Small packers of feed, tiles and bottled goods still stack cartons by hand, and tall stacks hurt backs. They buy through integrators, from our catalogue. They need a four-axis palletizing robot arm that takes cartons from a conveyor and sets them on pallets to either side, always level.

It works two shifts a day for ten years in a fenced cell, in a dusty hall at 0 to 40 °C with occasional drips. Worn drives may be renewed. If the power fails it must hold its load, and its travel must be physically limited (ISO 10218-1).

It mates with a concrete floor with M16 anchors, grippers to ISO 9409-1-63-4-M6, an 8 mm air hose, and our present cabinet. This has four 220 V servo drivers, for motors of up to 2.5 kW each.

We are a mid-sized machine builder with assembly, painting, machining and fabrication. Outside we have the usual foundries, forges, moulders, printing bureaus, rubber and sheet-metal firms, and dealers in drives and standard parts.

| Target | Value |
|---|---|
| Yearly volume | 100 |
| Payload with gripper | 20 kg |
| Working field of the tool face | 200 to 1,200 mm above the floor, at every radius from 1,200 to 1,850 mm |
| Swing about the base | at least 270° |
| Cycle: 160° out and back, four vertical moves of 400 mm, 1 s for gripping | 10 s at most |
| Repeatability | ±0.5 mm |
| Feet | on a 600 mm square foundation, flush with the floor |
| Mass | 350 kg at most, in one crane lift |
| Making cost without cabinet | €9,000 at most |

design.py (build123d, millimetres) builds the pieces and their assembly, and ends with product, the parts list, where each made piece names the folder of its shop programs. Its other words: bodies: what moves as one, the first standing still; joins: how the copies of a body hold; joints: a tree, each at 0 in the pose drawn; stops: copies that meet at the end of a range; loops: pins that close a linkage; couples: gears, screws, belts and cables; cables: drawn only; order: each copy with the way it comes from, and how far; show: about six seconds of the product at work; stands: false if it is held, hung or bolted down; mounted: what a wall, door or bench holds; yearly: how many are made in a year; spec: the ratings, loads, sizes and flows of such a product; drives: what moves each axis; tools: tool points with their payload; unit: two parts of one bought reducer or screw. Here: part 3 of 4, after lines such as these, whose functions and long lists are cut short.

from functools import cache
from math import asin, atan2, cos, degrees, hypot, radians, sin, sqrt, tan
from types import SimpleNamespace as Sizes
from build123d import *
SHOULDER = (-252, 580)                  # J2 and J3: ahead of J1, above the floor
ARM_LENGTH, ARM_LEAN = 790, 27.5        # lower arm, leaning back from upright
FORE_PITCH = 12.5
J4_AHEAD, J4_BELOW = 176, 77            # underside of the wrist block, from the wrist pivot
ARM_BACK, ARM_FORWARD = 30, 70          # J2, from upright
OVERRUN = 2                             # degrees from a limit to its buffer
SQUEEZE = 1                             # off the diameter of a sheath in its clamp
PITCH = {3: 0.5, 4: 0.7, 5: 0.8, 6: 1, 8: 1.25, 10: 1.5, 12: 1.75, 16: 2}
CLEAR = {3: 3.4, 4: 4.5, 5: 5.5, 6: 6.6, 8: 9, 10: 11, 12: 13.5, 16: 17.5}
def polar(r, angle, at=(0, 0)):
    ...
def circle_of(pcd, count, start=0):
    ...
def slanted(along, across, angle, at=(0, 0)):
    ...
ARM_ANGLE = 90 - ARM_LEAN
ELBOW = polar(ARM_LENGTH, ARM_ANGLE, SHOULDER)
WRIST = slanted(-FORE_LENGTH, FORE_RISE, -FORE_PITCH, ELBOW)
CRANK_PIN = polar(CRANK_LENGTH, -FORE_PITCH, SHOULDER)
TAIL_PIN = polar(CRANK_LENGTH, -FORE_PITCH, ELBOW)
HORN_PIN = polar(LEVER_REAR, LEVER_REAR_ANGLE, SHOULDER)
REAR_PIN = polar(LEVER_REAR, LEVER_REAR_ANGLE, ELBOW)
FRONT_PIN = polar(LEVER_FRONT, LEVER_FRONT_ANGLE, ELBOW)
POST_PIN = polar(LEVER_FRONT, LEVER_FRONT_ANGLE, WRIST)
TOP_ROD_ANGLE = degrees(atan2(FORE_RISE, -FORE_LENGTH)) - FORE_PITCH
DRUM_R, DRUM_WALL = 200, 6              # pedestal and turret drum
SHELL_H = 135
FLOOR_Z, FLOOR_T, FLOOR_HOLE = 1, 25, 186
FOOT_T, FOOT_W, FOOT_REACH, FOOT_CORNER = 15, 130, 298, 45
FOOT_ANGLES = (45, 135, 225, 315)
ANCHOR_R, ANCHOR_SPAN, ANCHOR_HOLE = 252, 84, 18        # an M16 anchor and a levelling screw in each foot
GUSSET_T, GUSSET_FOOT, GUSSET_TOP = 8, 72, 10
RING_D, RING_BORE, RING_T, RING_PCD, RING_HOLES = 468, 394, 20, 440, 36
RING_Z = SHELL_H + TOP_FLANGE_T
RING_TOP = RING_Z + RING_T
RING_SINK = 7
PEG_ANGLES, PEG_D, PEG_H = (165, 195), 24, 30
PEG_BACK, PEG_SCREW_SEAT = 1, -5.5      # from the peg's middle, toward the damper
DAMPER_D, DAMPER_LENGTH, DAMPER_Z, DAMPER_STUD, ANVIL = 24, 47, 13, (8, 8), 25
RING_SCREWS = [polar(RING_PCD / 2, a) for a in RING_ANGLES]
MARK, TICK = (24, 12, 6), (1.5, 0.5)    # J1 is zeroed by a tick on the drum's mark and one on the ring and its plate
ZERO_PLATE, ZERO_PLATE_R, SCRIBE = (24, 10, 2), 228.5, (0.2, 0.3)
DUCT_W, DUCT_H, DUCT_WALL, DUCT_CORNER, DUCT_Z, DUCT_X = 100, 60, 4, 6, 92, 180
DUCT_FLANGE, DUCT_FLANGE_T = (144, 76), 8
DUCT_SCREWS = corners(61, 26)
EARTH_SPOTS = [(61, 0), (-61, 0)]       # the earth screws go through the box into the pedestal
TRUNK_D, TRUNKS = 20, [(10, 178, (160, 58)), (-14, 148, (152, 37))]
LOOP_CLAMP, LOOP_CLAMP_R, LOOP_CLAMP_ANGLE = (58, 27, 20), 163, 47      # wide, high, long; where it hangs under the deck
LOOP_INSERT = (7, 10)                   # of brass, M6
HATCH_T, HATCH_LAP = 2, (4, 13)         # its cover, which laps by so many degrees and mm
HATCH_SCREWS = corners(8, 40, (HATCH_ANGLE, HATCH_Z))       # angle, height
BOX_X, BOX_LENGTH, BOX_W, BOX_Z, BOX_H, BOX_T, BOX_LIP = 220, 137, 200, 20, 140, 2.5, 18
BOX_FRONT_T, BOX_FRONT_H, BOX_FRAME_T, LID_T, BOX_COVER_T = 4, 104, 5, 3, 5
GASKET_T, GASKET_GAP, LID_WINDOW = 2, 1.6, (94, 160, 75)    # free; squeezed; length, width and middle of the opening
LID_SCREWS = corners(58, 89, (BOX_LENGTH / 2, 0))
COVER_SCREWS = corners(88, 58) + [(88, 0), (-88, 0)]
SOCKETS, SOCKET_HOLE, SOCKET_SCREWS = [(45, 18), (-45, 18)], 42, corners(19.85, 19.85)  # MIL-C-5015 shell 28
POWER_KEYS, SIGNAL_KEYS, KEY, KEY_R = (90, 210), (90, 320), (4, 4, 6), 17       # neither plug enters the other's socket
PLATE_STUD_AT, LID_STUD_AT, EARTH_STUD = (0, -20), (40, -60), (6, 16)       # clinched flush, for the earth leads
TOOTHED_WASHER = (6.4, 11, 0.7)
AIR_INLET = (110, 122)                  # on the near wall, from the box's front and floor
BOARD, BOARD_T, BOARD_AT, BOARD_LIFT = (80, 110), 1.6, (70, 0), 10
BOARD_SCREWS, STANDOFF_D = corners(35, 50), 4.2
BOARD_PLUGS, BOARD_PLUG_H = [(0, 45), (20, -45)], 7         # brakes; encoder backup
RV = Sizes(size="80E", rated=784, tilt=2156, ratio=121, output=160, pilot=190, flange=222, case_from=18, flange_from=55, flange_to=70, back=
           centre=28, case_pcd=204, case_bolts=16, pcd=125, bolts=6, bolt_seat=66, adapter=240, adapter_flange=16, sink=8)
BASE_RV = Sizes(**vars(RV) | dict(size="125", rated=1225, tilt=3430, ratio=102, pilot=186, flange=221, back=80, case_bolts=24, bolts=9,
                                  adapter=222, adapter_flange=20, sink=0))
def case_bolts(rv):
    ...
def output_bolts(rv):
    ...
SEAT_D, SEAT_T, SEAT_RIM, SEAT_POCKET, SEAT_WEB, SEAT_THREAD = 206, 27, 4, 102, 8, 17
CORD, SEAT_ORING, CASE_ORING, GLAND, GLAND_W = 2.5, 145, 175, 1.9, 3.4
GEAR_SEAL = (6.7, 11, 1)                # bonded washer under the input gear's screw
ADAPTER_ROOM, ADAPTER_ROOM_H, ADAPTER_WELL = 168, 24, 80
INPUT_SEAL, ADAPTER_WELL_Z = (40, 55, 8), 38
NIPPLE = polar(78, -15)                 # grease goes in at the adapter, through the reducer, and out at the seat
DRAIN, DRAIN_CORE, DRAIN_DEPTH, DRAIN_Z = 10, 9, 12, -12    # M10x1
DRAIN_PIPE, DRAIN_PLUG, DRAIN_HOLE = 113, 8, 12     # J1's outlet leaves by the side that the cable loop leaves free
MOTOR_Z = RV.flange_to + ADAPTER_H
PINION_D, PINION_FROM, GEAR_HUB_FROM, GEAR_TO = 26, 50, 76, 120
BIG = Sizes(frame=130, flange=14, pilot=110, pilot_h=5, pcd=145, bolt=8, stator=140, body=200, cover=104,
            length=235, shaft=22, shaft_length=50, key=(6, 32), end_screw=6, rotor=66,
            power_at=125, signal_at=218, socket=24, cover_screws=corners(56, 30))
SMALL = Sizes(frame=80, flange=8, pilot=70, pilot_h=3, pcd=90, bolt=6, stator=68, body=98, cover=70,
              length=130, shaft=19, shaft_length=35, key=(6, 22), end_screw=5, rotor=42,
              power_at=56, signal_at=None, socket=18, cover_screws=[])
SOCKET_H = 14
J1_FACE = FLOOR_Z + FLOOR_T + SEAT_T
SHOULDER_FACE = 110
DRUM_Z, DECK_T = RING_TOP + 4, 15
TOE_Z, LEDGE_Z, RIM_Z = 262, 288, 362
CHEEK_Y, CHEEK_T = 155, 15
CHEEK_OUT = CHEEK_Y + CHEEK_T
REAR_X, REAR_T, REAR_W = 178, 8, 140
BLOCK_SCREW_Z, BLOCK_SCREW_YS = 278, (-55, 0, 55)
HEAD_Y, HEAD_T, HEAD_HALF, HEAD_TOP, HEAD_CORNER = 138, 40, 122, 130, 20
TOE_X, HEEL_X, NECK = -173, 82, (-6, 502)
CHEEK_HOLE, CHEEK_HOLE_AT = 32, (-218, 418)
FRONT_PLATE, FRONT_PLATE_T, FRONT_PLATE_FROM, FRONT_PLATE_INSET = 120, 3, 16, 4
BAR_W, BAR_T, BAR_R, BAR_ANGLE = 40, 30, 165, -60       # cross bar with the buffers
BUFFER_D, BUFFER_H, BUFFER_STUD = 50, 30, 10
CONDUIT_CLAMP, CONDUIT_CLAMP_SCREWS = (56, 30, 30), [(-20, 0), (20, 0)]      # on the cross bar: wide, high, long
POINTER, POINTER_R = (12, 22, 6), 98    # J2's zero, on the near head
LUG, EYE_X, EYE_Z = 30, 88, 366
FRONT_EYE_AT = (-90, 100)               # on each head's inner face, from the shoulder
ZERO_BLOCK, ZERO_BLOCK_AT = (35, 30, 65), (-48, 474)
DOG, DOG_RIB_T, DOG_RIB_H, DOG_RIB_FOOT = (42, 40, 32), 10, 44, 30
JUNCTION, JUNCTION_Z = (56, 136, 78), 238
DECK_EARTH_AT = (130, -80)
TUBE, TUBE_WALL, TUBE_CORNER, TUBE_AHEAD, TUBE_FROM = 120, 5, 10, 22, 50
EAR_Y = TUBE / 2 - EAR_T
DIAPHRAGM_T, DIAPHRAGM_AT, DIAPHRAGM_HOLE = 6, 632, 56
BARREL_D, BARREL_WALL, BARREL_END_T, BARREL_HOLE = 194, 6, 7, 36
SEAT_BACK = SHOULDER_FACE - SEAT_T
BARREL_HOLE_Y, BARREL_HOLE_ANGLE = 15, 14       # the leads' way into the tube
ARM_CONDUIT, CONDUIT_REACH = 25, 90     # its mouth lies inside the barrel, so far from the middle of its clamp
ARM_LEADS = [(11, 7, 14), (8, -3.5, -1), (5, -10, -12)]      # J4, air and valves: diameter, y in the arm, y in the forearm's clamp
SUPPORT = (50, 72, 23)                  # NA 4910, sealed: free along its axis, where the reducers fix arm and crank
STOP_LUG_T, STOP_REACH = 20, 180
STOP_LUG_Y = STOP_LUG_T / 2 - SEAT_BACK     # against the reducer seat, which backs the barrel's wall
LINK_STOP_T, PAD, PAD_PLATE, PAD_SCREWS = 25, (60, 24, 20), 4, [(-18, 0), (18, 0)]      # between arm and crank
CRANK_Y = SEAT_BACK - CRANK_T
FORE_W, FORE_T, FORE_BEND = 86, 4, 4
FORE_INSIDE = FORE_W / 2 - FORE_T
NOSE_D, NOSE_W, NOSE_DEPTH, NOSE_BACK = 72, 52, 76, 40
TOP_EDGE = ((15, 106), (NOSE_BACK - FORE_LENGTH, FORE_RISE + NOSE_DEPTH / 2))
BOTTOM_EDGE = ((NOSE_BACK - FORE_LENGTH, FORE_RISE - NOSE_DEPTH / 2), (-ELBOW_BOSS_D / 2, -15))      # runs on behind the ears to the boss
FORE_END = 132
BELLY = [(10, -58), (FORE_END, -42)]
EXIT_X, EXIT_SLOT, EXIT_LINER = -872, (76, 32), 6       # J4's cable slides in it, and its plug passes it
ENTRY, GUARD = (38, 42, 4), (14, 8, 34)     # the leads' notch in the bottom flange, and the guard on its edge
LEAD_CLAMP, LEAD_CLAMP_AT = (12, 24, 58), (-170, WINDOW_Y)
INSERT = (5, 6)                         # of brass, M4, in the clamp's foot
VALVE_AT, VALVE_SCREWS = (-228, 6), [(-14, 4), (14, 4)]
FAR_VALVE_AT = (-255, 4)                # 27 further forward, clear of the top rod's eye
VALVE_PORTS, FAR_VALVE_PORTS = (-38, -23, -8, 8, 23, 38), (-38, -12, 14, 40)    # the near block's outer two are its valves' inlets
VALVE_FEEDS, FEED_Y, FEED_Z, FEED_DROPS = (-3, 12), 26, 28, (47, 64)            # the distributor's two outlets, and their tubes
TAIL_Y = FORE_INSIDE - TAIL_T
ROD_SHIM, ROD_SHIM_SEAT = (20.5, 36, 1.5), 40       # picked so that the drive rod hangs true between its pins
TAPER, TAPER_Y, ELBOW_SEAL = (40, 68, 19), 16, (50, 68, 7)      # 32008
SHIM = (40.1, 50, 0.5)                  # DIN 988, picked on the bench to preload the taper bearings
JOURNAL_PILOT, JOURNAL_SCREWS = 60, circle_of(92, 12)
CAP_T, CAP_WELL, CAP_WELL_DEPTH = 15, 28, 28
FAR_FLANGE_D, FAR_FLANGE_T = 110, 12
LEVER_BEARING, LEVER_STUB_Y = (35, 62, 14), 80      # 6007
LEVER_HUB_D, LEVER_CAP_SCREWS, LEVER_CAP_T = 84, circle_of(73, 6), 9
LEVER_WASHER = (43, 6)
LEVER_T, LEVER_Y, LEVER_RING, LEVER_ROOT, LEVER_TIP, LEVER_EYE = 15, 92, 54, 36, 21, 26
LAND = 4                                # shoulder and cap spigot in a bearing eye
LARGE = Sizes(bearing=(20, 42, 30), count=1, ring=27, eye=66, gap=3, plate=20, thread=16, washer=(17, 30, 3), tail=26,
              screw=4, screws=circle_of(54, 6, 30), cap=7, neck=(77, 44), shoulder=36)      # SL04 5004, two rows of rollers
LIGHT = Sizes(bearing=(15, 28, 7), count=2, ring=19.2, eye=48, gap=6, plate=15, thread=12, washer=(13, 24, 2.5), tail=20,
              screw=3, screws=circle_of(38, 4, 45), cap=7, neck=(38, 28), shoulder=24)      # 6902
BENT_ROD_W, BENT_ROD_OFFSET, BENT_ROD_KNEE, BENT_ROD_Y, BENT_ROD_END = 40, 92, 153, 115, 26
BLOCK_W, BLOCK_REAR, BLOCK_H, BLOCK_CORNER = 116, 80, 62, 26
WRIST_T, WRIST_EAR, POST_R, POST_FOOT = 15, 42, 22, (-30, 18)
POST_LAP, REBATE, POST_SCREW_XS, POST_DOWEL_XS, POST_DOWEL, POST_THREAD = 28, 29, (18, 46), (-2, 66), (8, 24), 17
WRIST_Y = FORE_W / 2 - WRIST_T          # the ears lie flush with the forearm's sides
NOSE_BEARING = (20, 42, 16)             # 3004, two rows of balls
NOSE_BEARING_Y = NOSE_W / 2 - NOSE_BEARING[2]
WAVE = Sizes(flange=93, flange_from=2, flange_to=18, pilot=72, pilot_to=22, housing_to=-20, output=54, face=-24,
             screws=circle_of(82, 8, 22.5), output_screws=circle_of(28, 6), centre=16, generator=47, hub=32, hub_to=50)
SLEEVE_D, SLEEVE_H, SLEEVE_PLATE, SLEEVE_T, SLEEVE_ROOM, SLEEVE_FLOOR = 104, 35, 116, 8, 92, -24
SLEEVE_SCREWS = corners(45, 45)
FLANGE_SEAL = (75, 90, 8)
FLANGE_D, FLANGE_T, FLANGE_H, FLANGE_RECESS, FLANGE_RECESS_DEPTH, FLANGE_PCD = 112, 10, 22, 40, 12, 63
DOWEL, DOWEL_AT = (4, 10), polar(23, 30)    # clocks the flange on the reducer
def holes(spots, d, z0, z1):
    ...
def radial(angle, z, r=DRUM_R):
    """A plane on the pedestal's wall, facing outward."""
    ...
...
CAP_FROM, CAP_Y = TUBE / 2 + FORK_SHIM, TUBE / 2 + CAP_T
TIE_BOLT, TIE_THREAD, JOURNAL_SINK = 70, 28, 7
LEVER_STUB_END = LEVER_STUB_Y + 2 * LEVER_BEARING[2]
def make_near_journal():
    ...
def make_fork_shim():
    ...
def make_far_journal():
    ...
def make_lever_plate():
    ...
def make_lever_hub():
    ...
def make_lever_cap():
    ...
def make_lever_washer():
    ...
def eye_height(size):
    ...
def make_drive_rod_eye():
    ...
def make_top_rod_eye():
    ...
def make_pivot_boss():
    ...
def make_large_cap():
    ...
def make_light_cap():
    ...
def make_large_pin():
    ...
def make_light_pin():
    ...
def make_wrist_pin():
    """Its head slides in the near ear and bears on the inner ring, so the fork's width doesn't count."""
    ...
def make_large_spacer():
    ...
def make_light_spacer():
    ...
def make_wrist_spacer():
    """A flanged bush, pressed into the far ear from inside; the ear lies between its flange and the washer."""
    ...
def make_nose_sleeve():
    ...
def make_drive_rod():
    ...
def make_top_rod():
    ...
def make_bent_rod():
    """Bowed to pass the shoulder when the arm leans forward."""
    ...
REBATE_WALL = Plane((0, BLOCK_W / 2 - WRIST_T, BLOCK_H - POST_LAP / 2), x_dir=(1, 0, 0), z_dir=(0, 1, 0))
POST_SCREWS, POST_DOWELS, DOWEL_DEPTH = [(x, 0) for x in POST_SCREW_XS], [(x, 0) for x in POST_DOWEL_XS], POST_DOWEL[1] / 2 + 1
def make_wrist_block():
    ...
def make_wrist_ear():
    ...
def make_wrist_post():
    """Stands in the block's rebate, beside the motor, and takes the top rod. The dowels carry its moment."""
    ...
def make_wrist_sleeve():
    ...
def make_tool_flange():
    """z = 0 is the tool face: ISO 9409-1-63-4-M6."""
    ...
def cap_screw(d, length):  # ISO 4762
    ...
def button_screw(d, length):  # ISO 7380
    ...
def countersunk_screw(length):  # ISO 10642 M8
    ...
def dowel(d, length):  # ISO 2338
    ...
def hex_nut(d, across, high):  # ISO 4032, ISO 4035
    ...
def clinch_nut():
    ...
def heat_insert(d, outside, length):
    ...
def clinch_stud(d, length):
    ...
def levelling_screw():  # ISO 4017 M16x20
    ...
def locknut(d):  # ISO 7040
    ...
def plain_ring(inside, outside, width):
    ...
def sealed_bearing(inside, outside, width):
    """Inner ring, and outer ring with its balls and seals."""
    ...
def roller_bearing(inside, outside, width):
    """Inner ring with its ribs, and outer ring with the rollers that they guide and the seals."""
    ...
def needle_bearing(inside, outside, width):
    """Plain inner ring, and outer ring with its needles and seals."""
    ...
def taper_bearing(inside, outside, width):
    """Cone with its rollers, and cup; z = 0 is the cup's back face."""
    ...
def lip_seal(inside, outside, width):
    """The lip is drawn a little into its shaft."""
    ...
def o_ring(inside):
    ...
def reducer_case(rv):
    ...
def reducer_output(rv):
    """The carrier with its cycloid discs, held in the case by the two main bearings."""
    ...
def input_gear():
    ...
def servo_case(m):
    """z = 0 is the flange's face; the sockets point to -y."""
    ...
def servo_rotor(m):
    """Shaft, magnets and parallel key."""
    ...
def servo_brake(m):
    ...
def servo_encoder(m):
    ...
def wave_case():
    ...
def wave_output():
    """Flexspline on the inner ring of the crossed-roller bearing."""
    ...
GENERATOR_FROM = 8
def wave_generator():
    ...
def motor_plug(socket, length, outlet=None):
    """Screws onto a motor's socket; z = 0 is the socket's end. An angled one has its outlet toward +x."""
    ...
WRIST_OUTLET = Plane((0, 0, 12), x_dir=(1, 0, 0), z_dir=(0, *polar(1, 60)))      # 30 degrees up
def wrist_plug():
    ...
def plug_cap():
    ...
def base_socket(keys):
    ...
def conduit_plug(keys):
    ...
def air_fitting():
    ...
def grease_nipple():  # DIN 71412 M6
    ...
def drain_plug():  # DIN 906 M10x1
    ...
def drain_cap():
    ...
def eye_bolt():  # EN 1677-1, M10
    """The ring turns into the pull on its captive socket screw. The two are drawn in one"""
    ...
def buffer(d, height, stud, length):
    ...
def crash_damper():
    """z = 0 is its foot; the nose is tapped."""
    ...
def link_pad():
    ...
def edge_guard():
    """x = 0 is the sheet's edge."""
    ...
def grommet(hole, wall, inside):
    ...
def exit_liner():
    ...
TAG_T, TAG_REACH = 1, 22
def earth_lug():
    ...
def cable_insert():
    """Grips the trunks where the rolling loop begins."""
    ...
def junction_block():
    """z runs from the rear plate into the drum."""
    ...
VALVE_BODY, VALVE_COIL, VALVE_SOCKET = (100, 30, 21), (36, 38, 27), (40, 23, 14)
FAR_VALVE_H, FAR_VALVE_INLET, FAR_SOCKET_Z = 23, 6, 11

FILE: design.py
def air_valve(ports, feeds=()):
    """Two 5/2 valves side by side: coils at the ends, ports below, supply and plug above.
    A block with feeds has its supply in a distributor, from which a tube runs to each valve's inlet."""
    with BuildPart() as valve:
        Box(*VALVE_BODY, align=(Align.CENTER, Align.CENTER, Align.MIN))
        with BuildSketch():
            with Locations((-42, 4), (42, 4)):
                RectangleRounded(*VALVE_COIL[:2], 4)
        extrude(amount=VALVE_COIL[2])
        with Locations(VALVE_SOCKET):
            Cylinder(5, 20, rotation=(90, 0, 0))
        with BuildSketch(Plane.XZ):
            with Locations(*[(x, VALVE_BODY[2] / 2) for x in ports]):
                Circle(5.5)
        extrude(amount=30)
        with BuildSketch(Plane.XZ):
            with Locations((-12, 14), (6, 14)):
                Circle(6.5)
        extrude(amount=-44)
        for x in feeds:
            with Locations((x, FEED_Y, FEED_Z - 5)):
                Cylinder(4, 20)
        holes(VALVE_SCREWS, CLEAR[4], 0, VALVE_BODY[2])
    return valve.part


def far_air_valve():
    """Two 5/2 valves side by side with all their coils at the front. The top rod's eye passes over the low rear end
    when J3's buffer is pressed home, and the rod passes beside the plug."""
    length, high, thick = VALVE_BODY
    with BuildPart() as valve:
        with Locations((0, -high / 2)):
            Box(length, FAR_VALVE_H, thick, align=(Align.CENTER, Align.MIN, Align.MIN))
        with BuildSketch():
            with Locations((42, 4)):
                RectangleRounded(*VALVE_COIL[:2], 4)
        extrude(amount=VALVE_COIL[2])
        with Locations((*VALVE_SOCKET[:2], FAR_SOCKET_Z)):
            Cylinder(5, 20, rotation=(90, 0, 0))
        with BuildSketch(Plane.XZ):
            with Locations(*[(x, thick / 2) for x in FAR_VALVE_PORTS]):
                Circle(5.5)
        extrude(amount=30)
        with BuildSketch(Plane.XZ):
            with Locations((FAR_VALVE_INLET, FAR_SOCKET_Z)):
                Circle(6.5)
        extrude(amount=-44)
        holes(VALVE_SCREWS, CLEAR[4], 0, thick)
    return valve.part


def valve_plug():
    x, y, z = VALVE_SOCKET
    with BuildPart() as plug:
        with Locations((x - 6, y, z)):
            Box(34, 19, 18, align=(Align.CENTER, Align.MIN, Align.CENTER))
        with Locations(VALVE_SOCKET):
            Cylinder(5, 20, rotation=(90, 0, 0), mode=Mode.SUBTRACT)
    return plug.part


# ================================================================ where the pieces stand
FLIP = Rot(180, 0, 0)


def side(at=(0, 0), turn=0):
    """A frame in the arm's plane: x and y lie in that plane, z points to -y."""
    return Pos(at[0], 0, at[1]) * Rot(90, 0, 0) * Rot(0, 0, turn)


def near(frame, y):
    return frame * Pos(0, 0, -y)


def far(frame, y):
    return frame * Pos(0, 0, -y) * FLIP


def rear(x, y, z):
    return Location(Plane.YZ.offset(x)) * Pos(y, z)


def each(frame, spots, z, turn=Location()):
    return [frame * Pos(x, y, z) * turn for x, y in spots]


def up(z):
    return Pos(0, 0, z)


UPRIGHT, AT_SHOULDER, LEVER, AT_WRIST = side(), side(SHOULDER), side(ELBOW), side(WRIST)
ARM, FORK = side(SHOULDER, ARM_ANGLE), side(ELBOW, ARM_ANGLE)
CRANK, FORE = side(SHOULDER, -FORE_PITCH), side(ELBOW, -FORE_PITCH)
BOX, BLOCK = Pos(BOX_X, 0, BOX_Z), Pos(WRIST[0] - J4_AHEAD, 0, WRIST[1] - J4_BELOW)
BOX_END, BOX_MIDDLE = BOX_X + BOX_LENGTH + GASKET_GAP, BOX_Z + BOX_H / 2
COVER, LID = rear(BOX_END, 0, BOX_MIDDLE), BOX * up(BOX_H + GASKET_GAP)
SQUEEZED = up(-(GASKET_GAP + GASKET_T) / 2)
AIR_WALL = near(side((BOX_X + AIR_INLET[0], BOX_Z + AIR_INLET[1])), -BOX_W / 2)
BOX_EARTHS = [rear(BOX_X + BOX_FRONT_T, 0, DUCT_Z) * Pos(*at) * Rot(0, 0, a) for at, a in zip(EARTH_SPOTS, (0, 180))]
DECK_EARTH = Pos(*DECK_EARTH_AT, DRUM_Z + DECK_T) * Rot(0, 0, 90)
STUDS = [COVER * Pos(*PLATE_STUD_AT) * FLIP, LID * Pos(*LID_STUD_AT) * FLIP]        # on the inner faces
STUD_LUGS = [stud * up(TOOTHED_WASHER[2]) for stud in STUDS]
PEGS = [Pos(*polar(RING_PCD / 2, a), RING_TOP) * Rot(0, 0, a + turn) for a, turn in zip(PEG_ANGLES, (90, -90))]
ALONG_PEG = up(DAMPER_Z) * Rot(0, -90, 0)       # z points from the damper to the dog
DRIVES = [up(J1_FACE) * Rot(0, 0, 90), near(AT_SHOULDER, -SHOULDER_FACE), far(AT_SHOULDER, SHOULDER_FACE) * Rot(0, 0, 180)]
SEATS = DRIVES[:2] + [DRIVES[2] * Rot(0, 0, 180)]       # at the shoulder both outlets face forward
DRAINS = [seat * Pos(-SEAT_D / 2, 0, DRAIN_Z) * Rot(0, -90, 0) for seat in SEATS]
REDUCERS = (BASE_RV, RV, RV)
LOOP_CLAMP_FRAME = Rot(0, 0, LOOP_CLAMP_ANGLE) * Pos(LOOP_CLAMP_R, 0, DRUM_Z)
LINK_STOP = near(ARM, TUBE / 2 + LINK_STOP_T)
PADS = [LINK_STOP * Location(plane) for plane in PAD_PLANES]
MOTORS = [drive * up(MOTOR_Z) for drive in DRIVES]
WRIST_DRIVE = BLOCK * Rot(0, 0, 90)
WRIST_MOTOR = WRIST_DRIVE * up(BLOCK_H)
TOOL = BLOCK * up(WAVE.face - FLANGE_H)
CROSS_BAR = side(SHOULDER, BAR_ANGLE) * Pos(BAR_R, 0) * Location(Plane((0, 0, 0), x_dir=(0, 0, -1), z_dir=(0, 1, 0)))
CONDUIT_CLAMP_FRAME = CROSS_BAR * Pos(BARREL_HOLE_Y, 0, -BAR_T / 2)       # y points to the barrel
FRONT_WAY = degrees(atan2(HEAD_CHIN[1] - TOE_Z, HEAD_CHIN[0] - TOE_X))
LUG_WAYS = (BAR_ANGLE + ARM_BACK + OVERRUN - ARM_LEAN, BAR_ANGLE - ARM_FORWARD - OVERRUN - ARM_LEAN)
BARREL_GROOVE = 9                       # takes the wall and its curve
BARREL_GROMMET = near(ARM, BARREL_HOLE_Y) * Rot(0, 0, BARREL_HOLE_ANGLE) * rear(BARREL_D / 2 - BARREL_GROOVE, 0, 0)
POST_SEAT = BLOCK * Location(REBATE_WALL)
ELBOW_SIDES = [near(FORK, 0), far(FORK, 0)]
NOSE_SIDES = [near(AT_WRIST, 0), far(AT_WRIST, 0)]
VALVES = [near(FORE, -FORE_W / 2) * Pos(*VALVE_AT), far(FORE * Pos(*FAR_VALVE_AT), FORE_W / 2) * Rot(0, 0, 180)]
VALVE = VALVES[0]
EYES = [Pos(EYE_X, s * (CHEEK_Y - LUG / 2), EYE_Z) for s in (-1, 1)]
FRONT_EYE = AT_SHOULDER * Pos(*FRONT_EYE_AT) * Rot(0, 0, 90)
FRONT_EYES = [far(FRONT_EYE, -HEAD_Y), near(FRONT_EYE, HEAD_Y)]
FEET = [Rot(0, 0, a) * (up(FOOT_T) * FLIP if k % 2 else Location()) for k, a in enumerate(FOOT_ANGLES)]
JACKS = [slanted(ANCHOR_R, (-1) ** k * ANCHOR_SPAN / 2, a) for k, a in enumerate(FOOT_ANGLES)]

# A pivot's frame lies on the plate that holds the pin, with z toward the eye.
LARGE_PIVOTS = [near(side(CRANK_PIN, ARM_ANGLE), TAIL_Y), near(side(TAIL_PIN, ARM_ANGLE + 180), TAIL_Y),
                far(side(HORN_PIN), BENT_ROD_Y + LARGE.plate), near(side(REAR_PIN), BENT_ROD_Y)]
LIGHT_PIVOTS = [near(side(FRONT_PIN, TOP_ROD_ANGLE), LEVER_Y), far(side(POST_PIN, TOP_ROD_ANGLE + 180), BLOCK_W / 2)]
DRIVE_ROD_Y = TAIL_Y - LARGE.gap - eye_height(LARGE) / 2
TOP_ROD_Y = (LEVER_Y + BLOCK_W / 2) / 2


def pivot_stack(size, pivots):
    """The places of a pivot's parts, for all pivots of one size."""
    width, top = size.bearing[2], size.gap + eye_height(size)
    return Sizes(eye=[p * up(size.gap) for p in pivots],
                 bearing=[p * up(size.gap + LAND + k * width) for p in pivots for k in range(size.count)],
                 pin=[p * up(top - LAND) for p in pivots],
                 washer=[p * up(-size.plate) * FLIP for p in pivots],
                 nut=[p * up(-size.plate - size.washer[2]) * FLIP for p in pivots],
                 cap=[p * up(top) for p in pivots],
                 screw=[s for p in pivots for s in each(p, size.screws, top + size.cap - size.screw - 0.2)],
                 plug=[p * up(top + size.cap) for p in pivots])


LARGE_AT, LIGHT_AT = pivot_stack(LARGE, LARGE_PIVOTS), pivot_stack(LIGHT, LIGHT_PIVOTS)
POWER_PLUG, SIGNAL_PLUG, STRAIGHT_PLUG, WRIST_PLUG, OUTLET = 82, 58, 30, 18, 26
OUTLET_WAYS = (-60, -120)


def socket_end(motor, z, wall):
    return motor * Pos(0, -wall - SOCKET_H, z) * Rot(90, 0, 0)


POWER_AT = [socket_end(m, BIG.power_at, BIG.frame / 2) * Rot(0, 0, a) for m, a in zip(MOTORS, (180, *OUTLET_WAYS))]
SIGNAL_AT = [socket_end(m, BIG.signal_at, BIG.cover / 2) * Rot(0, 0, a) for m, a in zip(MOTORS, (0, *OUTLET_WAYS))]
WRIST_PLUG_AT = socket_end(WRIST_MOTOR, SMALL.power_at, SMALL.frame / 2)
EXIT_START, EXIT_WAY, _ = edge_frame(TOP_EDGE)
EXIT = FORE * Pos(*slanted(along_edge(TOP_EDGE, EXIT_X), -FORE_BEND, EXIT_WAY, EXIT_START)) * Rot(0, 0, EXIT_WAY) * Rot(90, 0, 0)
ENTRY_START, ENTRY_WAY, ENTRY_END = edge_frame(BOTTOM_EDGE)
ENTRY_EDGE = FORE * Pos(*slanted(ENTRY_END - ENTRY[0], -FORE_BEND - FORE_T / 2, ENTRY_WAY, ENTRY_START)) * Rot(0, 0, ENTRY_WAY)


def copies(piece, places):
    return [place * piece for place in places]


if __name__ == "__main__":
    large_inner, large_outer = roller_bearing(*LARGE.bearing)
    light_inner, light_outer = sealed_bearing(*LIGHT.bearing)
    lever_inner, lever_outer = sealed_bearing(*LEVER_BEARING)
    nose_inner, nose_outer = sealed_bearing(*NOSE_BEARING)
    support_inner, support_outer = needle_bearing(*SUPPORT)
    cone, cup = taper_bearing(*TAPER)
    nose_bearings = [s * up(NOSE_BEARING_Y) for s in NOSE_SIDES]
    lever_bearings = [far(LEVER, LEVER_STUB_Y + k * LEVER_BEARING[2]) for k in (0, 1)]
    lever_cap = far(LEVER, LEVER_STUB_END + LAND)
    wrist_nut = far(AT_WRIST, FORE_W / 2)
    sockets = each(COVER, SOCKETS, BOX_COVER_T)
    assembly = Compound(children=[
        Location() * make_pedestal_shell(),  # Pedestal shell-1
        up(FLOOR_Z) * make_base_floor(),  # Base floor-1
        *copies(make_foot(), FEET),  # Foot
        *copies(make_gusset(), [Rot(0, 0, a) * near(side((DRUM_R, FOOT_T)), GUSSET_T / 2) for a in FOOT_ANGLES]),  # Gusset
        up(SHELL_H) * make_top_flange(),  # Top flange-1
        rear(DUCT_X, 0, DUCT_Z) * make_duct(),  # Duct-1
        rear(BOX_X - DUCT_FLANGE_T, 0, DUCT_Z) * make_duct_flange(),  # Duct flange-1
        *copies(levelling_screw(), each(Location(), JACKS, 20)),  # Levelling screw
        up(RING_Z) * make_stop_ring(),  # Stop ring-1
        *copies(cap_screw(6, 20), each(Location(), RING_SCREWS, RING_TOP - RING_SINK)),  # Ring screw
        Pos(0, -ZERO_PLATE_R, RING_TOP) * make_zero_plate(),  # Zero plate-1
        up(RING_TOP) * ANVIL_PLACE * make_stop_anvil(),  # Stop anvil-1
        *copies(crash_damper(), [p * ALONG_PEG * up(-PEG_BACK - DAMPER_LENGTH) for p in PEGS]),  # Crash damper
        *copies(make_stop_peg(), PEGS),  # Stop peg
        *copies(cap_screw(5, 12), [p * ALONG_PEG * up(-PEG_SCREW_SEAT) for p in PEGS]),  # Peg screw
        up(SHELL_H) * make_loop_tray(),  # Loop tray-1
        up(COVER_Z) * make_hatch_cover(),  # Hatch cover-1
        *copies(button_screw(5, 8), [Location(radial(*at, DRUM_R + HATCH_T)) for at in HATCH_SCREWS]),  # Hatch screw
        DRAINS[0] * up(-DRAIN_PLUG) * plain_ring(6, DRAIN, DRAIN_PIPE),  # Drain pipe-1
        DRAINS[0] * up(DRAIN_PIPE - DRAIN_PLUG) * drain_cap(),  # Drain cap-1
        BOX * make_box_body(),  # Box body-1
        rear(BOX_X, 0, DUCT_Z) * make_box_front(),  # Box front-1
        BOX * Pos(0, BOX_INSIDE[0] / 2, SILL_Z) * make_box_sill(),  # Box sill-1
        COVER * up(-GASKET_GAP - BOX_FRAME_T) * make_box_frame(),  # Box frame-1
        *copies(cap_screw(6, 12), each(rear(BOX_X, 0, DUCT_Z), DUCT_SCREWS, BOX_FRONT_T)),  # Box screw
        *copies(plain_ring(3, STANDOFF_D, BOARD_LIFT), each(BOX, STANDOFFS, 0)),  # Standoff
        BOX * Pos(*BOARD_AT, BOARD_LIFT) * make_brake_board(),  # Brake board-1
        *copies(cap_screw(3, 8), each(BOX, STANDOFFS, BOARD_LIFT + BOARD_T)),  # Board screw
        AIR_WALL * air_fitting(),  # Air fitting-1
        AIR_WALL * up(-BOX_T) * FLIP * hex_nut(AIR_THREAD, 16, 5),  # Air fitting nut-1
        *copies(earth_lug(), [*BOX_EARTHS, DECK_EARTH, *STUD_LUGS]),  # Earth lug
        *copies(cap_screw(6, 12), [e * up(TAG_T) for e in (*BOX_EARTHS, DECK_EARTH)]),  # Earth screw
        *copies(clinch_stud(*EARTH_STUD), [s * up(-t) for s, t in zip(STUDS, (BOX_COVER_T, LID_T))]),  # Earth stud
        *copies(plain_ring(*TOOTHED_WASHER), STUDS),  # Toothed washer
        *copies(hex_nut(6, 10, 5.2), [lug * up(TAG_T) for lug in STUD_LUGS]),  # Earth nut
        rear(BOX_X - DUCT_FLANGE_T, 0, DUCT_Z) * cable_insert(),  # Cable insert-1
        LID * SQUEEZED * make_lid_gasket(),  # Lid gasket-1
        LID * make_box_lid(),  # Box lid-1
        *copies(clinch_nut(), each(BOX, LID_SCREWS, BOX_H - BOX_T, FLIP)),  # Lid nut
        *copies(cap_screw(4, 10), each(LID, LID_SCREWS, LID_T)),  # Lid screw
        COVER * SQUEEZED * make_plate_gasket(),  # Plate gasket-1
        COVER * make_connector_plate(),  # Connector plate-1
        *copies(cap_screw(4, 12), each(COVER, COVER_SCREWS, BOX_COVER_T)),  # Plate screw
        sockets[0] * base_socket(POWER_KEYS),  # Base socket-1
        sockets[1] * base_socket(SIGNAL_KEYS),  # Signal socket-1
        *copies(cap_screw(4, 8), each(COVER, SOCKET_SPOTS, BOX_COVER_T + 3)),  # Socket screw
        sockets[0] * conduit_plug(POWER_KEYS),  # Conduit plug-1
        sockets[1] * conduit_plug(SIGNAL_KEYS),  # Signal plug-1

        up(DRUM_Z) * make_drum(),  # Drum-1
        up(DRUM_Z) * make_deck(),  # Deck-1
        LOOP_CLAMP_FRAME * make_loop_clamp(),  # Loop clamp-1
        LOOP_CLAMP_FRAME * up(-LOOP_CLAMP[1]) * FLIP * heat_insert(6, *LOOP_INSERT),  # Loop clamp insert-1
        LOOP_CLAMP_FRAME * up(DECK_T) * cap_screw(6, 40),  # Loop clamp screw-1
        DRIVES[0] * make_drive_cup(),  # Drive cup-1
        rear(REAR_X, 0, DRUM_Z) * make_rear_plate(),  # Rear plate-1
        near(UPRIGHT, -CHEEK_Y) * make_near_cheek(),  # Near cheek-1
        near(UPRIGHT, CHEEK_OUT) * make_far_cheek(),  # Far cheek-1
        near(AT_SHOULDER, -HEAD_Y) * make_near_head(),  # Near head-1
        far(AT_SHOULDER, HEAD_Y) * make_far_head(),  # Far head-1
        *copies(make_ledge(), [up(LEDGE_Z - DRUM_WALL) * Rot(0, 0, a) for a in (180, 0)]),  # Ledge
        side((TOE_X, TOE_Z), FRONT_WAY) * Pos(FRONT_PLATE_FROM, -FRONT_PLATE_INSET) * Rot(90, 0, 0) * make_front_plate(),  # Front plate-1
        CROSS_BAR * make_cross_bar(),  # Cross bar-1
        *copies(buffer(BUFFER_D, BUFFER_H, BUFFER_STUD, 10), [CROSS_BAR * Pos(y, 0) * f * up(BAR_T / 2) for f in (Location(), FLIP) for y in BUFFER_YS]),  # Buffer
        CONDUIT_CLAMP_FRAME * make_conduit_clamp(),  # Conduit clamp-1
        *copies(cap_screw(5, 40), each(CONDUIT_CLAMP_FRAME, CONDUIT_CLAMP_SCREWS, -CONDUIT_CLAMP[1], FLIP)),  # Conduit clamp screw
        *copies(make_eye_lug(), EYES),  # Eye lug
        *copies(eye_bolt(), EYES + FRONT_EYES),  # Eye bolt
        near(side(ZERO_BLOCK_AT), CHEEK_Y) * make_zero_block(),  # Zero block-1
        near(side((0, DRUM_Z + MARK[1] / 2)), -DRUM_R) * make_zero_mark(),  # Zero mark-1
        Pos(SHOULDER[0] - POINTER_R, POINTER[1] / 2 - HEAD_Y, SHOULDER[1]) * Rot(0, -90, 0) * make_zero_pointer(),  # Zero pointer-1
        Pos(REAR_X + REAR_T, 0, DRUM_Z) * make_stop_dog(),  # Stop dog-1
        near(side((REAR_X + REAR_T, DRUM_Z + DOG[2])), DOG_RIB_T / 2) * make_dog_rib(),  # Dog rib-1
        *copies(grommet(CHEEK_HOLE, CHEEK_T, 24), [near(side(CHEEK_HOLE_AT), y) for y in (-CHEEK_Y, CHEEK_OUT)]),  # Cheek grommet
        rear(REAR_X, 0, JUNCTION_Z + JUNCTION[2] / 2) * Rot(0, 180, 0) * junction_block(),  # Junction block-1
        *copies(button_screw(6, 20), [rear(REAR_X + REAR_T, y, BLOCK_SCREW_Z) for y in BLOCK_SCREW_YS]),  # Junction screw

        SEATS[0] * make_base_seat(),  # Base seat-1
        *copies(make_reducer_seat(), SEATS[1:]),  # Reducer seat
        *copies(drain_plug(), [d * up(-1) for d in DRAINS[1:]]),  # Drain plug
        *copies(o_ring(SEAT_ORING), [d * up(-GLAND / 2) for d in DRIVES]),  # Seat O-ring
        DRIVES[0] * reducer_case(BASE_RV),  # Base reducer case-1
        DRIVES[0] * reducer_output(BASE_RV),  # Base reducer output-1
        DRIVES[0] * input_gear(),  # Base input gear-1
        *copies(reducer_case(RV), DRIVES[1:]),  # Reducer case
        *copies(reducer_output(RV), DRIVES[1:]),  # Reducer output
        *copies(input_gear(), DRIVES[1:]),  # Input gear
        *copies(cap_screw(12, 80), [p for d, rv in zip(DRIVES, REDUCERS) for p in each(d, output_bolts(rv), rv.bolt_seat)]),  # Output bolt
        *copies(o_ring(CASE_ORING), [d * up(rv.back + GLAND / 2) for d, rv in zip(DRIVES, REDUCERS)]),  # Case O-ring
        DRIVES[0] * up(BASE_RV.flange_to) * make_base_adapter(),  # Base adapter-1
        *copies(cap_screw(8, 50), each(DRIVES[0], case_bolts(BASE_RV), BASE_RV.flange_to + BASE_RV.adapter_flange)),  # Base case bolt
        *copies(make_motor_adapter(), [d * up(RV.flange_to) for d in DRIVES[1:]]),  # Motor adapter
        *copies(cap_screw(8, 45), [p for d in DRIVES[1:] for p in each(d, case_bolts(RV), RV.flange_to + RV.adapter_flange - RV.sink)]),  # Case bolt
        *copies(lip_seal(*INPUT_SEAL), [d * up(RV.flange_to + ADAPTER_ROOM_H + INPUT_SEAL[2]) * FLIP for d in DRIVES]),  # Input seal
        *copies(grease_nipple(), [m * Pos(*NIPPLE) for m in MOTORS]),  # Grease nipple
        *copies(servo_case(BIG), MOTORS),  # Motor stator
        *copies(servo_rotor(BIG), MOTORS),  # Motor rotor
        *copies(servo_brake(BIG), MOTORS),  # Motor brake
        *copies(servo_encoder(BIG), MOTORS),  # Motor encoder
        *copies(button_screw(4, 8), [p for m in MOTORS for p in each(m, BIG.cover_screws, BIG.body)]),  # Motor cover screw
        *copies(plain_ring(*GEAR_SEAL), [d * up(PINION_FROM) * FLIP for d in DRIVES]),  # Gear sealing washer

        *copies(cap_screw(6, 40), [d * up(PINION_FROM - GEAR_SEAL[2]) * FLIP for d in DRIVES]),  # Gear screw
        *copies(cap_screw(8, 30), [p for m in MOTORS for p in each(m, circle_of(BIG.pcd, 4, 45), BIG.flange)]),  # Motor screw
        POWER_AT[0] * motor_plug(BIG.socket, STRAIGHT_PLUG, OUTLET),  # Short power plug-1
        SIGNAL_AT[0] * motor_plug(BIG.socket, STRAIGHT_PLUG),  # Straight plug-1
        *copies(motor_plug(BIG.socket, POWER_PLUG, OUTLET), POWER_AT[1:]),  # Power plug
        *copies(motor_plug(BIG.socket, SIGNAL_PLUG, OUTLET), SIGNAL_AT[1:]),  # Encoder plug
        *copies(plug_cap(), [p * up(POWER_PLUG) for p in POWER_AT[1:]] + [p * up(SIGNAL_PLUG) for p in SIGNAL_AT[1:]]),  # Plug cap

        far(ARM, -SEAT_BACK) * make_arm_barrel(),  # Arm barrel-1
        far(ARM, TUBE / 2) * make_barrel_end(),  # Barrel end-1
        ARM * make_arm_tube(),  # Arm tube-1
        ARM * rear(DIAPHRAGM_AT, TUBE_AHEAD, 0) * make_diaphragm(),  # Diaphragm-1
        ARM * rear(DIAPHRAGM_AT, TUBE_AHEAD, 0) * grommet(DIAPHRAGM_HOLE, DIAPHRAGM_T, 48),  # Diaphragm grommet-1
        near(FORK, -EAR_Y) * make_arm_ear(),  # Arm ear-1
        far(FORK, EAR_Y) * make_far_ear(),  # Far ear-1
        BARREL_GROMMET * grommet(BARREL_HOLE, BARREL_GROOVE, 30),  # Barrel grommet-1
        LINK_STOP * make_link_stop(),  # Link stop-1
        *copies(link_pad(), PADS),  # Link pad
        *copies(cap_screw(6, 12), [p for pad in PADS for p in each(pad, PAD_SCREWS, PAD_PLATE)]),  # Pad screw
        *copies(make_stop_lug(), [near(side(SHOULDER, LUG_WAYS[0]), STOP_LUG_Y + STOP_LUG_T / 2), far(side(SHOULDER, LUG_WAYS[1]), STOP_LUG_Y - STOP_LUG_T / 2)]),  # Stop lug
        near(ARM, TUBE / 2) * support_outer,  # Support bearing outer-1
        near(ARM, TUBE / 2) * support_inner,  # Support bearing inner-1
        near(CRANK, SEAT_BACK) * make_crank_plate(),  # Crank plate-1
        near(CRANK, CRANK_Y) * make_support_stub(),  # Support stub-1
        LARGE_PIVOTS[0] * make_crank_stub(),  # Crank stub-1

        near(FORE, FORE_W / 2) * make_far_channel(),  # Far channel-1
        near(FORE, -FORE_W / 2) * make_near_channel(),  # Near channel-1
        near(FORE, FORE_INSIDE) * make_nape_strip(),  # Nape strip-1
        FORE * Pos(*polar(BELLY_FROM, BELLY_WAY, BELLY[0])) * Rot(0, 0, BELLY_WAY) * Rot(-90, 0, 0) * make_belly_strip(),  # Belly strip-1
        FORE * Pos(FORE_END - FORE_T, END_PLATE_SPAN[0], FORE_INSIDE) * Rot(0, 90, 0) * make_fore_end_plate(),  # Forearm end plate-1
        near(FORE, FORE_INSIDE) * make_tail_plate(),  # Tail plate-1
        LARGE_PIVOTS[1] * up(-ROD_SHIM[2]) * make_rod_shim(),  # Rod shim-1
        FORE * make_elbow_boss(),  # Elbow boss-1
        side(WRIST, -FORE_PITCH) * make_nose(),  # Nose-1
        EXIT * exit_liner(),  # Forearm grommet-1
        ENTRY_EDGE * edge_guard(),  # Edge guard-1
        near(FORE, FORE_INSIDE) * Pos(*LEAD_CLAMP_AT) * make_lead_clamp(),  # Lead clamp-1
        far(FORE * Pos(*LEAD_CLAMP_AT), FORE_INSIDE) * heat_insert(4, *INSERT),  # Clamp insert-1
        far(FORE * Pos(*LEAD_CLAMP_AT), FORE_W / 2) * button_screw(4, 10),  # Lead clamp screw-1
        VALVES[0] * air_valve(VALVE_PORTS, VALVE_FEEDS),  # Air valve-1
        VALVES[1] * far_air_valve(),  # Far air valve-1
        *copies(valve_plug(), [VALVES[0], VALVES[1] * up(FAR_SOCKET_Z - VALVE_SOCKET[2])]),  # Valve plug
        *copies(cap_screw(4, 25), [p for v in VALVES for p in each(v, VALVE_SCREWS, VALVE_BODY[2])]),  # Valve screw
        *copies(cup, [s * up(TAPER_Y) for s in ELBOW_SIDES]),  # Elbow bearing cup
        *copies(cone, [s * up(TAPER_Y) for s in ELBOW_SIDES]),  # Elbow bearing cone
        *copies(plain_ring(*SHIM), [s * up(JOURNAL_SHOULDER - SHIM[2]) for s in ELBOW_SIDES]),  # Elbow shim
        *copies(lip_seal(*ELBOW_SEAL), [s * up(FORE_W / 2) * FLIP for s in ELBOW_SIDES]),  # Elbow seal
        ELBOW_SIDES[0] * up(TUBE / 2) * make_fork_shim(),  # Fork shim-1
        ELBOW_SIDES[0] * make_near_journal(),  # Near journal-1
        ELBOW_SIDES[1] * make_far_journal(),  # Far journal-1
        *copies(cap_screw(6, 16), [p for s in ELBOW_SIDES for p in each(s, JOURNAL_SCREWS, TUBE / 2 + FAR_FLANGE_T - JOURNAL_SINK)]),  # Journal screw
        ELBOW_SIDES[0] * up(CAP_Y - CAP_WELL_DEPTH) * cap_screw(16, TIE_BOLT),  # Tie bolt-1

        near(LEVER, LEVER_Y + LEVER_T) * make_lever_plate(),  # Lever plate-1
        far(LEVER, LEVER_STUB_Y - LAND) * make_lever_hub(),  # Lever hub-1
        *copies(lever_outer, lever_bearings),  # Lever bearing outer
        *copies(lever_inner, lever_bearings),  # Lever bearing inner
        far(LEVER, LEVER_STUB_END) * make_lever_washer(),  # Lever washer-1
        far(LEVER, LEVER_STUB_END + LEVER_WASHER[1]) * countersunk_screw(20),  # Lever screw-1
        lever_cap * make_lever_cap(),  # Lever cap-1
        *copies(cap_screw(4, 12), each(lever_cap, LEVER_CAP_SCREWS, LEVER_CAP_T - 4.5)),  # Lever cap screw
        near(side(CRANK_PIN, ARM_ANGLE), DRIVE_ROD_Y) * make_drive_rod(),  # Drive rod-1
        *copies(make_drive_rod_eye(), LARGE_AT.eye[:2]),  # Drive rod eye
        *copies(make_pivot_boss(), LARGE_AT.eye[2:]),  # Pivot boss
        near(side(HORN_PIN, ARM_ANGLE), BENT_ROD_Y + LARGE.plate) * make_bent_rod(),  # Bent rod-1
        *copies(large_outer, LARGE_AT.bearing),  # Large bearing outer
        *copies(large_inner, LARGE_AT.bearing),  # Large bearing inner
        *copies(make_large_spacer(), LARGE_PIVOTS),  # Large spacer
        *copies(make_large_pin(), LARGE_AT.pin),  # Large pin
        *copies(plain_ring(*LARGE.washer), LARGE_AT.washer + [wrist_nut]),  # Large washer
        *copies(locknut(LARGE.thread), LARGE_AT.nut + [wrist_nut * up(LARGE.washer[2])]),  # Large nut
        *copies(make_large_cap(), LARGE_AT.cap),  # Large cap
        *copies(cap_screw(LARGE.screw, 10), LARGE_AT.screw),  # Large cap screw
        *copies(button_screw(6, 6), LARGE_AT.plug),  # Large cap plug
        near(side(FRONT_PIN, TOP_ROD_ANGLE), TOP_ROD_Y) * make_top_rod(),  # Top rod-1
        *copies(make_top_rod_eye(), LIGHT_AT.eye),  # Top rod eye
        *copies(light_outer, LIGHT_AT.bearing),  # Light bearing outer
        *copies(light_inner, LIGHT_AT.bearing),  # Light bearing inner
        *copies(make_light_spacer(), LIGHT_PIVOTS),  # Light spacer
        *copies(make_light_pin(), LIGHT_AT.pin),  # Light pin
        *copies(plain_ring(*LIGHT.washer), LIGHT_AT.washer),  # Light washer
        *copies(locknut(LIGHT.thread), LIGHT_AT.nut),  # Light nut
        *copies(make_light_cap(), LIGHT_AT.cap),  # Light cap
        *copies(cap_screw(LIGHT.screw, 10), LIGHT_AT.screw),  # Light cap screw
        *copies(button_screw(6, 6), LIGHT_AT.plug),  # Light cap plug

        BLOCK * make_wrist_block(),  # Wrist block-1
        *copies(make_wrist_ear(), [near(AT_WRIST, y) for y in (-WRIST_Y, FORE_W / 2)]),  # Wrist ear
        near(AT_WRIST, BLOCK_W / 2) * make_wrist_post(),  # Wrist post-1
        *copies(dowel(*POST_DOWEL), each(POST_SEAT, POST_DOWELS, -POST_DOWEL[1] / 2)),  # Post dowel
        *copies(cap_screw(8, 30), each(POST_SEAT, POST_SCREWS, WRIST_T)),  # Post screw
        near(AT_WRIST, NOSE_BEARING_Y) * make_nose_sleeve(),  # Nose sleeve-1
        *copies(nose_outer, nose_bearings),  # Nose bearing outer
        *copies(nose_inner, nose_bearings),  # Nose bearing inner
        far(AT_WRIST, NOSE_W / 2) * make_wrist_spacer(),  # Wrist spacer-1
        near(AT_WRIST, -NOSE_W / 2) * make_wrist_pin(),  # Wrist pin-1
        WRIST_DRIVE * wave_case(),  # Wrist reducer case-1
        WRIST_DRIVE * wave_output(),  # Wrist reducer output-1
        WRIST_DRIVE * wave_generator(),  # Wave generator-1
        *copies(cap_screw(5, 25), each(WRIST_DRIVE, WAVE.screws, WAVE.flange_from, FLIP)),  # Wrist reducer screw
        WRIST_MOTOR * servo_case(SMALL),  # Wrist motor stator-1
        WRIST_MOTOR * servo_rotor(SMALL),  # Wrist motor rotor-1
        WRIST_MOTOR * servo_brake(SMALL),  # Wrist motor brake-1
        WRIST_MOTOR * servo_encoder(SMALL),  # Wrist motor encoder-1
        WRIST_DRIVE * up(GENERATOR_FROM) * FLIP * cap_screw(5, 30),  # Generator screw-1
        *copies(cap_screw(6, 20), each(WRIST_MOTOR, circle_of(SMALL.pcd, 4, 45), SMALL.flange)),  # Wrist motor screw
        WRIST_PLUG_AT * wrist_plug(),  # Wrist plug-1
        BLOCK * make_wrist_sleeve(),  # Wrist sleeve-1
        *copies(cap_screw(6, 20), each(BLOCK, SLEEVE_SCREWS, -SLEEVE_T, FLIP)),  # Sleeve screw
        BLOCK * up(-SLEEVE_H) * lip_seal(*FLANGE_SEAL),  # Flange seal-1
        TOOL * Rot(0, 0, 90) * make_tool_flange(),  # Tool flange-1
        WRIST_DRIVE * Pos(*DOWEL_AT, WAVE.face - DOWEL[1] / 2) * dowel(*DOWEL),  # Flange dowel-1
        *copies(cap_screw(5, 20), each(TOOL * Rot(0, 0, 90), WAVE.output_screws, FLANGE_RECESS_DEPTH, FLIP)),  # Flange screw
    ])


# ================================================================ cables
def spot(frame, x, y=0, z=0):
    return (frame * Pos(x, y, z)).position


def cable(d, way, finish="black rubber", bend=3.4):
    """A cable through (body, point, own bend) corners, which it rounds with a radius of so many diameters."""
    points = [Vector(p) for _, p, _ in way]
    legs = [(b - a).normalized() for a, b in zip(points, points[1:])]
    through = [(way[0][0], points[0], legs[0])]
    for (body, _, own), corner, a, b in zip(way[1:], points[1:], legs, legs[1:]):
        half, r = radians(a.get_angle(b)) / 2, (own or bend) * d
        reach, middle = r * tan(half), corner + (b - a).normalized() * r * (1 / cos(half) - 1)
        arc = [(corner - a * reach, a), (middle, (a + b).normalized()), (corner + b * reach, b)]
        for point, heading in arc if reach > 9 else arc[1:2]:
            if (point - through[-1][1]).length > 4:
                through.append((body, point, heading))
    if (points[-1] - through[-1][1]).length < 4:
        through.pop()
    through.append((way[-1][0], points[-1], legs[-1]))
    return {"d": d, "finish": finish, "through": [[body, [round(v, 1) for v in p], [round(v, 3) for v in t]] for body, p, t in through]}


def on(body, *points, bend=None):
    return [(body, p, bend) for p in points]


LOOP_TURN = 180
SOCKET_INSIDE, SOCKET_Z = BOX_END + BOX_COVER_T - 18, BOX_MIDDLE + SOCKETS[0][1]


def trunk(k, entry):
    """From a socket through the duct, half round the drive on the base's floor, and back under the deck to its clamp.
    The fold rolls by half of J1's turn. It bends the loose cores to 19 of their diameters, and the air tube to 7.5."""
    (lane, r, riser), y = TRUNKS[k], SOCKETS[k][0]
    low, high = FLOOR_Z + FLOOR_T + TRUNK_D / 2, DRUM_Z - TRUNK_D / 2
    return cable(TRUNK_D, on("base", (SOCKET_INSIDE, y, SOCKET_Z), (SOCKET_INSIDE - 26, y, SOCKET_Z), (BOX_X + 30, lane, DUCT_Z), *entry,
                             *[(*polar(r, a), low) for a in (75, 94, 112, 130, 150, LOOP_TURN)])
                 + on("turret", *[(*polar(r, a), high) for a in (LOOP_TURN, 150, 132, 114, 96, 78, 60, LOOP_CLAMP_ANGLE + 4, LOOP_CLAMP_ANGLE - 4)],
                      (*riser, high), (*riser, JUNCTION_Z)), "steel", 3)


def shoulder_way(plugs, k, length, shift, lane, end_z):
    """From the junction block along a cheek, through its grommet, to a shoulder motor's plug."""
    s, (x, z) = (-1, 1)[k], (CHEEK_HOLE_AT[0] + shift, CHEEK_HOLE_AT[1] + shift)
    plug = plugs[k + 1]
    return on("turret", (146, s * JUNCTION[1] / 2, end_z), (146, s * lane, end_z), (30, s * lane, end_z), (-110, s * lane, z - 90), (x, s * lane, z),
              (x, s * 230, z), spot(plug, OUTLET + 36 + 3 * shift, 0, length - 9), spot(plug, OUTLET, 0, length - 9))


def base_motor_way():
    """A loop beside the junction block, which lets J1's power plug come off."""
    x, y, z = spot(POWER_AT[0], OUTLET, 0, STRAIGHT_PLUG - 9)
    return on("turret", (x + 64, -JUNCTION[1] / 2, z), (x + 64, -102, z), (x, -102, z), (x, y, z))


def on_conduit(along, lane=0):
    return spot(CONDUIT_CLAMP_FRAME, lane, along, (SQUEEZE - ARM_CONDUIT) / 2)


def arm_conduit():
    """From the junction block past the J1 motor, through its clamp on the cross bar, and into the barrel's slot. It stands still."""
    return on("turret", (150, 40, JUNCTION_Z + JUNCTION[2]), (150, 40, 398), (62, 88, 398), (-84, 88, 378), on_conduit(-76), on_conduit(CONDUIT_REACH))


def arm_way(k):
    """From the conduit's mouth across the hub, where J2 bends it 50 degrees each way on a radius of 120 or more, then up the lower arm
    and past the elbow boss to the clamp. It lies in waves in the tube, which give shoulder and elbow their slack."""
    _, lane, clamped = ARM_LEADS[k]
    y, (x, height) = BARREL_HOLE_Y + lane, LEAD_CLAMP_AT
    return (on("turret", on_conduit(CONDUIT_REACH, lane)) + on("lower arm", on_conduit(CONDUIT_REACH + 50, lane), bend=10)
            + on("lower arm", spot(ARM, *polar(130, BARREL_HOLE_ANGLE), -y),
                 *[spot(ARM, 190 + 100 * j, TUBE_AHEAD + 44 * (-1) ** j, -lane) for j in range(4)], spot(ARM, DIAPHRAGM_AT - 60, TUBE_AHEAD, -lane),
                 spot(ARM, DIAPHRAGM_AT + 20, TUBE_AHEAD, -lane))
            + on("forearm", spot(FORE, -58, -6, -lane), spot(FORE, -100, height, -clamped), spot(FORE, x, height, -clamped)))


def wrist_way():
    """From the clamp along the forearm, out of its slot, and in an arch to the plug. As the forearm dips, up to 150 of the arch slides
    back through the slot and lies in a loose spiral inside, so that no bend is under 7.5 diameters."""
    outlet = WRIST_PLUG_AT * Location(WRIST_OUTLET)
    return (on("forearm", spot(FORE, -300, 34, -8), spot(FORE, -470, 6, 16), spot(FORE, -640, 66, -16), spot(FORE, -805, 22), bend=9)
            + on("wrist", spot(outlet, 0, 0, WRIST_PLUG + 138), spot(outlet, 0, 0, WRIST_PLUG), bend=11))


def to_valve(k, x, z):
    return on("forearm", spot(FORE, VALVE_AT[0] + x, LEAD_CLAMP_AT[1], -ARM_LEADS[k][2]), spot(VALVE, x, 36, z))


def valve_link(near_x, far_x, z):
    """Across the forearm, through both windows."""
    return on("forearm", spot(VALVES[0], near_x, 42, z), spot(VALVES[1], far_x, 42, z))


def far_valve_lead():
    """From the near valve's plug, under the other leads, through the far window and down into the far plug."""
    return on("forearm", spot(VALVE, 19, 26, 5), spot(VALVE, 19, 26, -19), spot(VALVE, -36, 21, -19),
              *[spot(VALVES[1], *at) for at in ((10, 48, -51), (10, 48, 10), (10, 76, 10), (44, 76, 10), (44, 42, 10))])


def feed_tube(k):
    """From the distributor, over the near block's face, and up into one valve's inlet. The working ports stay shut until a gripper is fitted."""
    x, drop, inlet, z = VALVE_FEEDS[k], FEED_DROPS[k], VALVE_PORTS[-k], VALVE_BODY[2] / 2
    return on("forearm", spot(VALVE, x, FEED_Y - 4, FEED_Z), spot(VALVE, x + (inlet - x) / 6, -drop, FEED_Z), spot(VALVE, inlet, -drop, z), spot(VALVE, inlet, -30, z))


def from_lug(lug, ahead, *rises):
    """Out of an earth lug, and away from the face that it lies on."""
    return [spot(lug, TAG_REACH, 0, 2.5), spot(lug, TAG_REACH + ahead, 0, 2.5), *[spot(lug, TAG_REACH + ahead, 0, z) for z in rises]]


def earth_leads():
    """Power socket to box, and to the connector plate; box to lid, with slack to lay the lid aside; deck to junction block."""
    y, z = SOCKETS[0][0], SOCKET_Z - 10
    ways = [on("base", *from_lug(BOX_EARTHS[0], 12, 30), (300, y + 13, SOCKET_Z), (SOCKET_INSIDE, y + 13, SOCKET_Z)),
            on("base", *from_lug(STUD_LUGS[0], y - 10 - TAG_REACH, 28), (SOCKET_INSIDE - 16, y - 10, z), (SOCKET_INSIDE, y - 10, z)),
            on("base", *from_lug(BOX_EARTHS[1], 12, 30), (270, -85, 45), (335, -80, 45), (335, -70, 100), *from_lug(STUD_LUGS[1], 14, 40)[::-1]),
            on("turret", *from_lug(DECK_EARTH, 14, JUNCTION_Z - DRUM_Z - DECK_T))]
    return [cable(3, way, "green plastic") for way in ways]


def conduit(y, reach):
    x = BOX_END + BOX_COVER_T + 80
    return on("base", (x, y, SOCKET_Z), (x + reach, y, SOCKET_Z), (x + reach + 150, y, 20), (x + reach + 230, y, 20))


def board_leads():
    """From the signal socket to both plugs on the board, and from the brakes' plug on to the head of the power trunk."""
    (x, y), (cell_x, cell_y) = [(BOX_X + BOARD_AT[0] + u, v) for u, v in BOARD_PLUGS]
    lane, z, top = SOCKETS[1][0] + 8, SOCKET_Z - 13, BOX_Z + BOARD_LIFT + BOARD_T + BOARD_PLUG_H
    return [cable(7, on("base", (SOCKET_INSIDE, lane, z), (SOCKET_INSIDE - 25, lane, z), (x - 12, y, z - 24), (x - 12, y, top))),
            cable(6, on("base", (x + 8, y, top), (x + 8, y, z - 3), (SOCKET_INSIDE, y, z - 3))),
            cable(4, on("base", (SOCKET_INSIDE, cell_y, z), (cell_x, cell_y, z), (cell_x, cell_y, top)))]


# ================================================================ pieces, bodies and order
ORANGE, BLACK = "#e2440e paint", "#1c1c1e paint"
S235, S355, ALUMINIUM = "mild steel S235", "structural steel S355", "aluminium 6061-T6"


def made(material, finish, *names):
    return {n: {"folder": n.lower().replace(" ", "_"), "material": material, "finish": finish} for n in names}


def bought(name, grams=None, finish=None, material=None, threads=None):
    return {k: v for k, v in dict(bought=name, grams=grams, finish=finish, material=material, threads=threads).items() if v}


def thread(d, z0, z1, at=(0, 0), male=False, pitch=None):
    return {"male": male, "d": d, "pitch": pitch or PITCH[d], "from": [*at, z0], "to": [*at, z1]}


def motor_pieces(prefix, m, name, grams):
    sockets = [{"male": True, "d": m.socket, "pitch": 1, "from": [0, -wall - SOCKET_H, z], "to": [0, -wall - 3, z]}
               for z, wall in ((m.power_at, m.frame / 2), (m.signal_at, m.cover / 2)) if z]
    screws = [thread(4, m.body, m.body - 10, at) for at in m.cover_screws]
    return {f"{prefix} stator": bought(name, grams[0], "#17181a paint", "aluminium", sockets + screws),
            f"{prefix} rotor": bought(name, grams[1], "steel", "steel", [thread(m.end_screw, -m.shaft_length, 18 - m.shaft_length)]),
            f"{prefix} brake": bought(name, grams[2], "blackened steel", "steel"),
            f"{prefix} encoder": bought(name, grams[3], "dark green plastic", "plastic")}


def reducer_pieces(rv, names, grams):
    name = f"cycloidal reducer {rv.size}, ratio {rv.ratio}, {rv.rated} N m, with main bearings for {rv.tilt} N m of tilt, and input gear"
    return {piece: bought(name, g, "steel", "steel") for piece, g in zip(names, grams)}


def plug_piece(name, grams, socket):
    return bought(name, grams, "#1d2020 paint", "aluminium", [thread(socket, -10, 0, pitch=1)])


def nos(name, first, last=None):
    return [f"{name}-{k}" for k in range(first, (last or first) + 1)]


def share(name, k, count):
    """The k-th set of so many copies, counted from 0."""
    return nos(name, k * count + 1, (k + 1) * count)


def ones(*names):
    return [f"{n}-1" for n in names]


def put(names, way=None, travel=60):
    step = {"put": [names] if isinstance(names, str) else names}
    return step | {"from": list(way), "travel": travel} if way else step


def put_along(names, *path):
    return put(names) | {"path": [list(move) for move in path]}


def group(name, *steps):
    return {"group": name, "steps": list(steps)}


def in_plane(angle):
    x, z = polar(1, angle)
    return x, 0, z


def against(way):
    return tuple(-v for v in way)


UP, DOWN, NEAR, FAR, BACK, AHEAD = (0, 0, 1), (0, 0, -1), (0, -1, 0), (0, 1, 0), (1, 0, 0), (-1, 0, 0)
ALONG_ARM, ALONG_TOP_ROD = in_plane(ARM_ANGLE), in_plane(TOP_ROD_ANGLE)
CASES, OUTPUTS, GEARS = (ones(base) + nos(name, 1, 2) for base, name in (
    ("Base reducer case", "Reducer case"), ("Base reducer output", "Reducer output"), ("Base input gear", "Input gear")))
ADAPTERS = ones("Base adapter") + nos("Motor adapter", 1, 2)
CASE_BOLTS = [nos("Base case bolt", 1, BASE_RV.case_bolts)] + [share("Case bolt", k, RV.case_bolts) for k in (0, 1)]
OUTPUT_BOLTS = [nos("Output bolt", 1, BASE_RV.bolts)] + [nos("Output bolt", BASE_RV.bolts + k * RV.bolts + 1, BASE_RV.bolts + (k + 1) * RV.bolts) for k in (0, 1)]
AIR_VALVES = ones("Air valve", "Far air valve")
DRIVE_WAYS = (UP, NEAR, FAR)
PIVOT_WAYS = {"Large": (NEAR, NEAR, FAR, NEAR), "Light": (NEAR, FAR)}
CAP_SCREWS = {"Large": len(LARGE.screws), "Light": len(LIGHT.screws)}
BEARINGS = {"Large": LARGE.count, "Light": LIGHT.count}


def output_side(k):
    return [f"Reducer seat-{k}", f"Seat O-ring-{k + 1}", f"Drain plug-{k}", OUTPUTS[k]] + OUTPUT_BOLTS[k]


def rotor_side(k):
    return [f"Motor rotor-{k + 1}", GEARS[k], f"Gear sealing washer-{k + 1}", f"Gear screw-{k + 1}"]

def pin_side(size, k):
    return [f"{size} {n}-{k + 1}" for n in ("pin", "spacer", "washer", "nut")] + share(f"{size} bearing inner", k, BEARINGS[size])


def eye_side(size, k):
    return ([f"{size} cap-{k + 1}", f"{size} cap plug-{k + 1}"] + share(f"{size} bearing outer", k, BEARINGS[size])
            + share(f"{size} cap screw", k, CAP_SCREWS[size]))
